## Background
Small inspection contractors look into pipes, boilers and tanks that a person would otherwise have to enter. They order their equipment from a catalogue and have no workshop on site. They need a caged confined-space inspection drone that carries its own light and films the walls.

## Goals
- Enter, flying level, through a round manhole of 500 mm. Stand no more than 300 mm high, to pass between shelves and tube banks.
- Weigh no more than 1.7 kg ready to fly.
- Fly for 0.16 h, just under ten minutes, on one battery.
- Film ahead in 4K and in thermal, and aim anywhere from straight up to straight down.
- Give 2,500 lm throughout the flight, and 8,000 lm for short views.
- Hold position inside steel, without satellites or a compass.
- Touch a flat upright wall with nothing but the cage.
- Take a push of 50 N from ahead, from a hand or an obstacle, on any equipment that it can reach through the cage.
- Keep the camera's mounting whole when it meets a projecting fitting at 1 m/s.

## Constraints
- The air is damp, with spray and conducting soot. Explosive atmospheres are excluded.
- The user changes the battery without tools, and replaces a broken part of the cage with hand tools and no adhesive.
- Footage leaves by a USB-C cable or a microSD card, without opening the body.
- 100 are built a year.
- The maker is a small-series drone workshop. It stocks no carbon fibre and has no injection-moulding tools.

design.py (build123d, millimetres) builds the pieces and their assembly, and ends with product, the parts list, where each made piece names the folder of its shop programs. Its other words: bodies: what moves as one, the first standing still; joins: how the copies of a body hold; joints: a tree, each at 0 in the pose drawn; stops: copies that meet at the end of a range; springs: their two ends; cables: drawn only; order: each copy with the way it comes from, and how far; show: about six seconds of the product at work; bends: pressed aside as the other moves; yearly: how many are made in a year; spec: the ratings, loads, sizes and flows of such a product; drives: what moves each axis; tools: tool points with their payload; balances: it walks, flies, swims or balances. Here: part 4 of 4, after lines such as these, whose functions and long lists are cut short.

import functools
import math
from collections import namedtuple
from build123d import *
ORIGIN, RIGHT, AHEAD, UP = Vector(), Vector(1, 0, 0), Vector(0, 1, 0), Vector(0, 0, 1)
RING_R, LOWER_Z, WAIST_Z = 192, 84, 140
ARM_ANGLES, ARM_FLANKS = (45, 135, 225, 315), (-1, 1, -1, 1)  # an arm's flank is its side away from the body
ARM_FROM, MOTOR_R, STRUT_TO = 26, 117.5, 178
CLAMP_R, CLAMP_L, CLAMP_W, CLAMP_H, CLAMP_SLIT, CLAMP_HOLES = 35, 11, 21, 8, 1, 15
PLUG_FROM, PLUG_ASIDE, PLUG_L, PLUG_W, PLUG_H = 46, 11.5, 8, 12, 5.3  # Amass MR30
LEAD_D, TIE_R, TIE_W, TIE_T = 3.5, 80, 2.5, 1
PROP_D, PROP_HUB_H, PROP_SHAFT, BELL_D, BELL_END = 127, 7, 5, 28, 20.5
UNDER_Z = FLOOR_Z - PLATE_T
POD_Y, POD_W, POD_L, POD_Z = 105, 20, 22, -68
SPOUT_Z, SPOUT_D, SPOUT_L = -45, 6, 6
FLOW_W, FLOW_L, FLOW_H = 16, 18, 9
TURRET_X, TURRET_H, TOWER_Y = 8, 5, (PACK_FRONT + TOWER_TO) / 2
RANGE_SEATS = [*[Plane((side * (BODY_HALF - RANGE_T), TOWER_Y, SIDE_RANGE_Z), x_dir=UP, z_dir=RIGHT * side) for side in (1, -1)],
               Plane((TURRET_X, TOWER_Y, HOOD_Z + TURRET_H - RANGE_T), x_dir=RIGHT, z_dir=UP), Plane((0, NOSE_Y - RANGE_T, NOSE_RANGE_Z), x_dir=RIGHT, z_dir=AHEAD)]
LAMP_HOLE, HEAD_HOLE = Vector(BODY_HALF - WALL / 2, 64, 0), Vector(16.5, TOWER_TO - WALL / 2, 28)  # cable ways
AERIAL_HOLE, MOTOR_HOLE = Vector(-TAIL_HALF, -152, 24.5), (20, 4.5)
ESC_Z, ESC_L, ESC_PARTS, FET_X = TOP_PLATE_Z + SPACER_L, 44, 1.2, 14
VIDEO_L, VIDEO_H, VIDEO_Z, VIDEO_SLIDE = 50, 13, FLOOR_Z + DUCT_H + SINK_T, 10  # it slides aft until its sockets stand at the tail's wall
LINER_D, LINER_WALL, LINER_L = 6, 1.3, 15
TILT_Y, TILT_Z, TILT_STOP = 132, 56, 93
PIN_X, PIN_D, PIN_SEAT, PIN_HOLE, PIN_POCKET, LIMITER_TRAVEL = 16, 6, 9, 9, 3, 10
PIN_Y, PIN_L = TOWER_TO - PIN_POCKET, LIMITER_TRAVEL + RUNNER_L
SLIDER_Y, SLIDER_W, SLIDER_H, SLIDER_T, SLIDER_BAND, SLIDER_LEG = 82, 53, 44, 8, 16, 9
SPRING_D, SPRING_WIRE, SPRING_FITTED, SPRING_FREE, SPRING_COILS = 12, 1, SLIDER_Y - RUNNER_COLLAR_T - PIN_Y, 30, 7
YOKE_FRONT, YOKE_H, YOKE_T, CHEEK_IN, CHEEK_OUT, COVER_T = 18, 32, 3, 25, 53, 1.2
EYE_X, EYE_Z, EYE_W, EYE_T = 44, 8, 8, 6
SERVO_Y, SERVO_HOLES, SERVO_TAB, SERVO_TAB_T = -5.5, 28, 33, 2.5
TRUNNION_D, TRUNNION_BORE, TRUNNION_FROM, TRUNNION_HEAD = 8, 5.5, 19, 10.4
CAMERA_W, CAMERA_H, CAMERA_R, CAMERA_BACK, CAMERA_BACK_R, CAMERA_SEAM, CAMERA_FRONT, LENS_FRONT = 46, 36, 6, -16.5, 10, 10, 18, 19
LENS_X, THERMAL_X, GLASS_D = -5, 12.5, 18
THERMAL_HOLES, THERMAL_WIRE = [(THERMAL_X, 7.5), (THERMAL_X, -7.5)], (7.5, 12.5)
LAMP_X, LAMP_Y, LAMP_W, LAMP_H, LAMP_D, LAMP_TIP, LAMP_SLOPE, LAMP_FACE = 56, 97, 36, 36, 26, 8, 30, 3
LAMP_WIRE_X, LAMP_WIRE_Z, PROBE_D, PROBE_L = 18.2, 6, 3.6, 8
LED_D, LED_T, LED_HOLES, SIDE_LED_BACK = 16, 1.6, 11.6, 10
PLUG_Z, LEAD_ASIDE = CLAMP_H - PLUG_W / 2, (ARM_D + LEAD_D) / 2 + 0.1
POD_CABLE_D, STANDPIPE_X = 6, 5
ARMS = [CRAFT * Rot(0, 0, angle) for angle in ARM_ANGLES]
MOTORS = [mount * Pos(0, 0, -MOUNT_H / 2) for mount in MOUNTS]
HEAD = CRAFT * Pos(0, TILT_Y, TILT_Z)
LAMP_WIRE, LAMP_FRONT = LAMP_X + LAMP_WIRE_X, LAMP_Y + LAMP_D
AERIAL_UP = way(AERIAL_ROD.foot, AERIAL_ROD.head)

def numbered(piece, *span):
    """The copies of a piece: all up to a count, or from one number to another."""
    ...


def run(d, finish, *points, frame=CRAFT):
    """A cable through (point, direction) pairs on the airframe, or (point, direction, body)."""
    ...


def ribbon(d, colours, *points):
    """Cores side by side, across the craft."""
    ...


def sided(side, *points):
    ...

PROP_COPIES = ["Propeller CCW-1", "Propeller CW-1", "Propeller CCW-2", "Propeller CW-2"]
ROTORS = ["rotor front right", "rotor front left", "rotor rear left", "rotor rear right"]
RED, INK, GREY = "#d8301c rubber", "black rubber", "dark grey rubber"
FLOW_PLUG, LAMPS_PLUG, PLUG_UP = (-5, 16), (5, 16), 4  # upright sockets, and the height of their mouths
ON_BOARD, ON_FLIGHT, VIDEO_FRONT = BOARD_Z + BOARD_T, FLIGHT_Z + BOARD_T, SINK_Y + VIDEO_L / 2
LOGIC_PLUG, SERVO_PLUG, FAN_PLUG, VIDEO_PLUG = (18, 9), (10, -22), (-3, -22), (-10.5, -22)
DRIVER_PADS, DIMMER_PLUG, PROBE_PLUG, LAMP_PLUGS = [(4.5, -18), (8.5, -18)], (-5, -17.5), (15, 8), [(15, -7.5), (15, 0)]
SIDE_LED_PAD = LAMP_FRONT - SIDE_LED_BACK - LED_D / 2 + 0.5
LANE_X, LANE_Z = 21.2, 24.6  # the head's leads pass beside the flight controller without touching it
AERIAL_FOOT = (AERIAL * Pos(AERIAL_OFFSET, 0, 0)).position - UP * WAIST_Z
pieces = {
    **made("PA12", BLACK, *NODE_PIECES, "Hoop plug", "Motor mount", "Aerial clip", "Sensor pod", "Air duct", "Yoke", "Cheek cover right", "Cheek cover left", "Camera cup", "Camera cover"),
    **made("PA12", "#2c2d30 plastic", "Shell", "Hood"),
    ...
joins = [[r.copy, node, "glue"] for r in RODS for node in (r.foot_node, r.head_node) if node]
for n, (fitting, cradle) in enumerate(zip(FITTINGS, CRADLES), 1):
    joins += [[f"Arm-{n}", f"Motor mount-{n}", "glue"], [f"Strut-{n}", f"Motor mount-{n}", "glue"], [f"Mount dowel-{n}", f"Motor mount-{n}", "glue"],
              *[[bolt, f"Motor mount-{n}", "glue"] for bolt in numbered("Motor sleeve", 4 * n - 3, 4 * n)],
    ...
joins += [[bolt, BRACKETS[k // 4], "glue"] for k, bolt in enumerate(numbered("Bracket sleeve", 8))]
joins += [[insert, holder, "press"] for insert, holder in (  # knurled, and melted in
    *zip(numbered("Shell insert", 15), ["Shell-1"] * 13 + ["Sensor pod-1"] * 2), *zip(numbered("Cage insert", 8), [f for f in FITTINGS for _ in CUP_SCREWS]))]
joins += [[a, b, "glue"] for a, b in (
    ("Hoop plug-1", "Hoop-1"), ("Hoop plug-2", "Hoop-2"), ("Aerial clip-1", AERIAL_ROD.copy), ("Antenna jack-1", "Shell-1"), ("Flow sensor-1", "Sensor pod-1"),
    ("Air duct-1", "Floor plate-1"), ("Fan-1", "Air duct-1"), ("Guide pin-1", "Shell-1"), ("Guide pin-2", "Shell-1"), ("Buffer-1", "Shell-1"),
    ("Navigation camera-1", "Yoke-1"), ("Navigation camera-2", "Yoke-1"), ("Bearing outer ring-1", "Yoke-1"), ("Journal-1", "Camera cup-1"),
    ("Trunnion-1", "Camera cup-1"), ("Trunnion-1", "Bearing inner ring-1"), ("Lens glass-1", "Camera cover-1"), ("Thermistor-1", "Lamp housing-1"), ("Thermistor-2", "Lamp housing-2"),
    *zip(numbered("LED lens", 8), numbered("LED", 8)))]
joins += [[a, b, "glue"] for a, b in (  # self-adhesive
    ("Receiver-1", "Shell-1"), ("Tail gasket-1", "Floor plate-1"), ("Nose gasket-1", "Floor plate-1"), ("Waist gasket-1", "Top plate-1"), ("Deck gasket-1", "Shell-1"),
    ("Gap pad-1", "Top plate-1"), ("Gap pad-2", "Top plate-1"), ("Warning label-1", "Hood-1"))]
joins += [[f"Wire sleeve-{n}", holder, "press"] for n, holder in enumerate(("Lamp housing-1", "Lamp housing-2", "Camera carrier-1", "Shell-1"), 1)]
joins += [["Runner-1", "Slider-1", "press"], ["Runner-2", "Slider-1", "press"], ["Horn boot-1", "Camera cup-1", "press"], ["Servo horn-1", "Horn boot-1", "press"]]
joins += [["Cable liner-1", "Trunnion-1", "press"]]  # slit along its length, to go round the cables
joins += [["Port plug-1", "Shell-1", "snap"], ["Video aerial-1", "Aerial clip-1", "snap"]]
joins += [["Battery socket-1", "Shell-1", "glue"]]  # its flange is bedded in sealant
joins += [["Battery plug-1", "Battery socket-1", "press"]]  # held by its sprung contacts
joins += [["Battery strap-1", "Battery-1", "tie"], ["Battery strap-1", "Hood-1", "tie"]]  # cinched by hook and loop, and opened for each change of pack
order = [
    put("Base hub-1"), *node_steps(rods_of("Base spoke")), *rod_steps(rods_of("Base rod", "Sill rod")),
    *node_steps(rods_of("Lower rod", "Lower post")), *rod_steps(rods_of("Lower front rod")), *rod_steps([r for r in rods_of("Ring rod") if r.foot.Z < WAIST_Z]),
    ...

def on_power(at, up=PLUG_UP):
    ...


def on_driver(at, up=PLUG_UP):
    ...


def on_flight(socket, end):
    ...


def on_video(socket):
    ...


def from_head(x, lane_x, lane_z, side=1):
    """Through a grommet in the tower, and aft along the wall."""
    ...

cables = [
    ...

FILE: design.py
    run(1.1, INK, ((-9, -146, VIDEO_Z + VIDEO_H), (-1, -0.6, 0.6)), (AERIAL_HOLE + RIGHT * 3, -RIGHT), (AERIAL_HOLE - RIGHT * 4.5, -RIGHT),
        ((-30, -162, 24.5), (-0.2, -1, 0.1)), (AERIAL_FOOT, AERIAL_UP)),
    run(1.4, GREY, ((*LAMPS_PLUG, ON_FLIGHT + PLUG_UP), UP), ((3, 23, 30), AHEAD), ((0.8, 42, 24), (0, 1, -0.6)), (on_driver(DIMMER_PLUG), -UP)),
    run(1.4, GREY, ((*FLOW_PLUG, ON_FLIGHT + PLUG_UP), UP), ((-3, 23, 30), AHEAD), ((-1.2, 42, 25.5), (0, 1, -0.4)), ((1, 64, 17), (0, 1, -0.2)), ((1, 92, 13), (0, 1, -0.3)),
        ((0, POD_Y, -4), -UP), ((0, POD_Y, UNDER_Z - 9), -UP), ((STANDPIPE_X, POD_Y, SPOUT_Z + 6), -UP), ((STANDPIPE_X, POD_Y, POD_Z + FLOW_H + 7), -UP), ((3, POD_Y, POD_Z + FLOW_H), -UP)),
    run(1.1, GREY, (on_flight(2, 1), AHEAD), ((4.5, 44, 23), AHEAD), ((4.5, TOWER_Y, 32), UP), ((5, TOWER_Y, 60), UP), (RANGE_SEATS[2].from_local_coords((2, 0, 0)), UP)),
    run(1.1, GREY, (on_flight(1, 1), AHEAD), ((-4.5, 45, 20), (0, 1, -0.3)), ((-4, 70, 15), AHEAD), ((-3, 100, 9), (0.1, 1, -0.5)), (RANGE_SEATS[3].from_local_coords((2, 0, 0)), AHEAD)),
    *ribbon(1, (RED, INK, GREY), (on_power(SERVO_PLUG), UP), ((4, -86, 17), (-1, 1, 0.6)), ((-12, -74, 23.5), (-1, 1, 0.1)), *[(at, -toward) for at, toward in from_head(15, LANE_X - 0.2, 23.5, -1)[::-1]],
            ((-29, 78, 29.5), (-0.7, 0.7, 0.4)), ((-43, 98, 54), (0, 1, 0.1), "head"), ((-43, 110, 52), AHEAD, "head"),
            ((-43, TILT_Y + SERVO_Y - 11.5, 52), AHEAD, "head")),

    run(2.6, INK, ((LENS_X + 11, TILT_Y - 8, TILT_Z), RIGHT, "camera"), ((TRUNNION_FROM, TILT_Y, TILT_Z), RIGHT, "camera"), ((TRUNNION_FROM + LINER_L, TILT_Y, TILT_Z), RIGHT, "camera"),
        ((44, 121, 55), -AHEAD, "head"), ((43, 98, 54.3), (0, -1, -0.15), "head"), ((29, 79, 29.5), (-0.7, -0.7, -0.4)), *from_head(14.6, LANE_X, LANE_Z),
        ((13, -88, 22), (-0.5, -1, -0.2)), (on_video("camera"), -AHEAD)),
    run(0.6, "#c98a2a plastic", ((8.5, TILT_Y + 8, TILT_Z + 10), (-0.2, -0.4, 1), "camera"), ((THERMAL_WIRE[0], TILT_Y + 6, TILT_Z + THERMAL_WIRE[1]), -AHEAD, "camera"),
        ((THERMAL_WIRE[0], TILT_Y - 0.5, TILT_Z + THERMAL_WIRE[1]), -AHEAD, "camera"), ((10, TILT_Y - 5, TILT_Z + 6), (0.3, 0, -1), "camera"),
        ((TRUNNION_FROM, TILT_Y, TILT_Z + 1.4), RIGHT, "camera"), ((TRUNNION_FROM + LINER_L, TILT_Y, TILT_Z + 1.4), RIGHT, "camera"),
        ((44, 121, 56.8), -AHEAD, "head"), ((42.6, 98, 56.2), (0, -1, -0.15), "head"), ((30.5, 77.5, 30), (-0.7, -0.7, -0.4)), *from_head(16.7, LANE_X, LANE_Z + 1.9),
        ((8, -90, 24.5), (-0.7, -1, -0.3)), (on_video("thermal"), -AHEAD)),
]
for side, socket, eye in ((1, 3, "starboard eye"), (-1, 0, "port eye")):
    through = [(LAMP_HOLE + Vector(x, 0, 0), RIGHT) for x in (-2, 2)]
    cables += [
        run(1.1, GREY, (on_flight(socket, 1), AHEAD), *sided(side, ((9.5, 43, 22.6), (-0.3, 1, 0.1)), ((8, TOWER_Y, 32), UP), ((8, TOWER_Y, 59), UP),
                                                             (RANGE_SEATS[0].from_local_coords((2, 0, 0)), RIGHT))),
        run(1.4, INK, *sided(side, ((EYE_X, TILT_Y + YOKE_FRONT - EYE_T, TILT_Z + EYE_Z + 2), -AHEAD, "head"), ((44.5, 118, 64), -AHEAD, "head"), ((45.5, 98, 57.5), (0, -1, -0.3), "head"),
                             ((34, 75, 32), (-0.8, -0.6, -0.5))), *from_head(18.4, LANE_X + 2.3, LANE_Z + 1, side), *sided(side, ((17, -86, 26.5), (-0.3, -1, -0.1))), (on_video(eye), -AHEAD)),
        run(2, INK, *sided(side, (on_driver(LAMP_PLUGS[0], 6), UP), ((18.3, 65, 11), (1, -0.2, 0)), *[(at + UP * 2.2, toward) for at, toward in through], ((48, 75, 14), (1, 0.5, 0.8)),
                           ((70, 82, 43), (0.5, 0.5, 0.9)), ((LAMP_WIRE, LAMP_Y, TILT_Z - LAMP_WIRE_Z), AHEAD), ((LAMP_WIRE, LAMP_FRONT + 1, TILT_Z - LAMP_WIRE_Z), AHEAD))),
        run(1.1, GREY, *sided(side, (on_driver(PROBE_PLUG), UP), ((19, 79, 8.5), (1, -0.6, -0.2)), ((21.5, 70, -2.5), (0, -1, -0.3)), *[(at - UP * 2.6, toward) for at, toward in through],
                             ((44, 65, 5), (1, 0.3, 0.9)), ((70, 79, 50), (0.4, 0.5, 1)),
                             ((LAMP_WIRE, LAMP_Y, TILT_Z + LAMP_WIRE_Z), AHEAD), ((LAMP_WIRE, LAMP_FRONT - PROBE_L, TILT_Z + LAMP_WIRE_Z), AHEAD))),
        run(2, INK, *sided(side, (on_driver(LAMP_PLUGS[1], 6), UP), ((18, 72, 12), (1, -0.6, 0)), ((20.6, 67.5, 4), (0.1, -0.6, -1)), *through, ((52, 80, 9), (1, 0.7, 0.5)),
                           ((68, 101, 25), (0.7, 0.5, 1)), ((79.7, SIDE_LED_PAD, 43.2), (0.2, 1, 0.3)))),
        run(1, "white plastic", *sided(side, ((LAMP_WIRE - 3, LAMP_FRONT + LED_T + 0.5, TILT_Z), RIGHT), ((LAMP_WIRE + 3, LAMP_FRONT + LED_T + 0.5, TILT_Z), RIGHT))),
        run(1, "white plastic", *sided(side, ((82, SIDE_LED_PAD, 44.8), -AHEAD), ((82, LAMP_Y, 44.8), -AHEAD), ((83, LAMP_Y - 7, TILT_Z), UP),
                                       ((82, LAMP_Y, 67.2), AHEAD), ((82, SIDE_LED_PAD, 67.2), AHEAD)))]
for arm, flank in zip(ARMS, ARM_FLANKS):
    past_clamp, hole = CLAMP_W / 2 + LEAD_D / 2 + 0.3, Vector(MOTOR_HOLE).rotate(Axis.Z, 45)
    for lead in ([((PLUG_FROM, PLUG_ASIDE, PLUG_Z), (-1, 0.15, -0.2)), ((38, past_clamp, -1), (-1, 0, -0.4)), ((28, past_clamp, -3), (-1, -0.1, 0)),
                  ((hole.Y, hole.X, CLAMP_H - 1), (0, 0, 1)), ((hole.Y, hole.X, ESC_Z), (0, 0, 1))],
                 [((PLUG_FROM + 2 * PLUG_L, PLUG_ASIDE, PLUG_Z), RIGHT), ((TIE_R, LEAD_ASIDE, 0), RIGHT), ((93, 6.6, -6.6), (1, -0.3, -0.6)), ((MOTOR_R - BELL_D / 2, 0, -9), (1, -0.5, 0))]):
        cables.append(run(LEAD_D, INK, *[[(r, flank * aside, z) for r, aside, z in point] for point in lead], frame=arm))

HOVER = 1080
SENSES = dict(zip(ROTORS, (1, -1, 1, -1)))
SHOW = [(1, 0), (1.2, 90), (2, -90), (1, -20), (0.8, 0)]
THRUST, KNOCK = 11.4, 50  # newtons from one propeller, and from a hand or an obstacle that reaches through the cage
LENS = [LENS_X, TILT_Y + LENS_FRONT, WAIST_Z + TILT_Z]

product = {
    "name": "Caged confined-space inspection drone",
    "yearly": 100,
    "pieces": pieces,
    "bodies": {
        "frame": ["Floor plate-1"],
        **{rotor: [f"Motor rotor-{n}", PROP_COPIES[n - 1], f"Propeller nut-{n}"] for n, rotor in enumerate(ROTORS, 1)},
        "head": ["Slider-1", *numbered("Runner", 2), "Yoke-1", "Cheek cover right-1", "Cheek cover left-1", "Servo case-1", "Bearing outer ring-1", *numbered("Bobbin", 4), *numbered("Yoke screw", 4),
                 *numbered("Cover screw", 4), *numbered("Servo screw", 2), *numbered("Navigation camera", 2)],
        "camera": ["Camera cup-1", "Camera cover-1", "Camera gasket-1", "Camera carrier-1", "Camera module-1", "Thermal core-1", "Thermal seal-1", "Lens glass-1", "Servo horn-1", "Horn boot-1",
                   "Journal-1", "Trunnion-1", "Cable liner-1", "Wire sleeve-3", "Bearing inner ring-1",
                   *numbered("Module spacer", 2), *numbered("Module screw", 2), *numbered("Core screw", 2), *numbered("Camera screw", 4)]},
    "joins": joins,
    "joints": [
        *[{"name": rotor, "type": "hinge", "on": "frame", "moves": rotor, "at": list(motor.position - UP * 11), "axis": [0, 0, 1]} for rotor, motor in zip(ROTORS, MOTORS)],
        {"name": "limiter", "type": "slide", "on": "frame", "moves": "head", "at": [0, SLIDER_Y + SLIDER_T / 2, WAIST_Z + TILT_Z], "axis": [0, -1, 0], "range": [0, LIMITER_TRAVEL]},
        {"name": "tilt", "type": "hinge", "on": "head", "moves": "camera", "at": list(HEAD.position), "axis": [1, 0, 0], "range": [-90, 90]}],
    "stops": [{"joint": "limiter", "at": 0, "between": ["Runner-1", "Stop washer-1"]}, {"joint": "limiter", "at": LIMITER_TRAVEL, "between": ["Runner-1", "Shell-1"]}],
    "bends": [["Buffer-1", "Slider-1"]],
    "springs": [{"copy": f"Limiter spring-{n}", "from": ["frame", [x, PIN_Y, WAIST_Z + TILT_Z]], "to": ["head", [x, PIN_Y + SPRING_FITTED, WAIST_Z + TILT_Z]]}
                for n, x in ((1, PIN_X), (2, -PIN_X))],
    "drives": [
        *[{"joint": rotor, "by": [f"Motor stator-{n}", f"Motor rotor-{n}"], "rated": 0.1, "peak": 0.19, "speed": 168000, "brake": False} for n, rotor in enumerate(ROTORS, 1)],
        {"joint": "tilt", "by": ["Servo case-1", "Servo horn-1"], "rated": 0.1, "peak": 0.22, "speed": 90, "brake": False}],
    "tools": [{"on": "Camera cover-1", "at": LENS, "payload_kg": 0}],
    "balances": True,  # it flies
    "cables": cables,
    "order": order,
    "show": [{"light": True, "seconds": 0.3}] + [
        {"move": {"tilt": tilt, **{rotor: round(sense * HOVER * sum(s for s, _ in SHOW[:k])) for rotor, sense in SENSES.items()}}, "seconds": seconds, "steady": True}
        for k, (seconds, tilt) in enumerate(SHOW, 1)],
    "spec": {"size": [395, 362, 255], "grams": 1440, "volts": 19, "watts": 590, "run_hours": 0.16,
             "loads": [{"on": "Motor stator-4", "newtons": THRUST, "way": [0, 0, 1], "at": list(MOTORS[3].position)},
                       *[{"on": copy, "newtons": KNOCK, "way": [0, -1, 0], "at": at} for copy, at in (
                           ("Camera cover-1", LENS), ("Yoke-1", [EYE_X, TILT_Y + YOKE_FRONT, WAIST_Z + TILT_Z]),
                           ("Lamp housing-1", [LAMP_WIRE, LAMP_FRONT, WAIST_Z + TILT_Z]), ("Sensor pod-1", [0, POD_Y + POD_L / 2, WAIST_Z + POD_Z + FLOW_H]))]]},
}
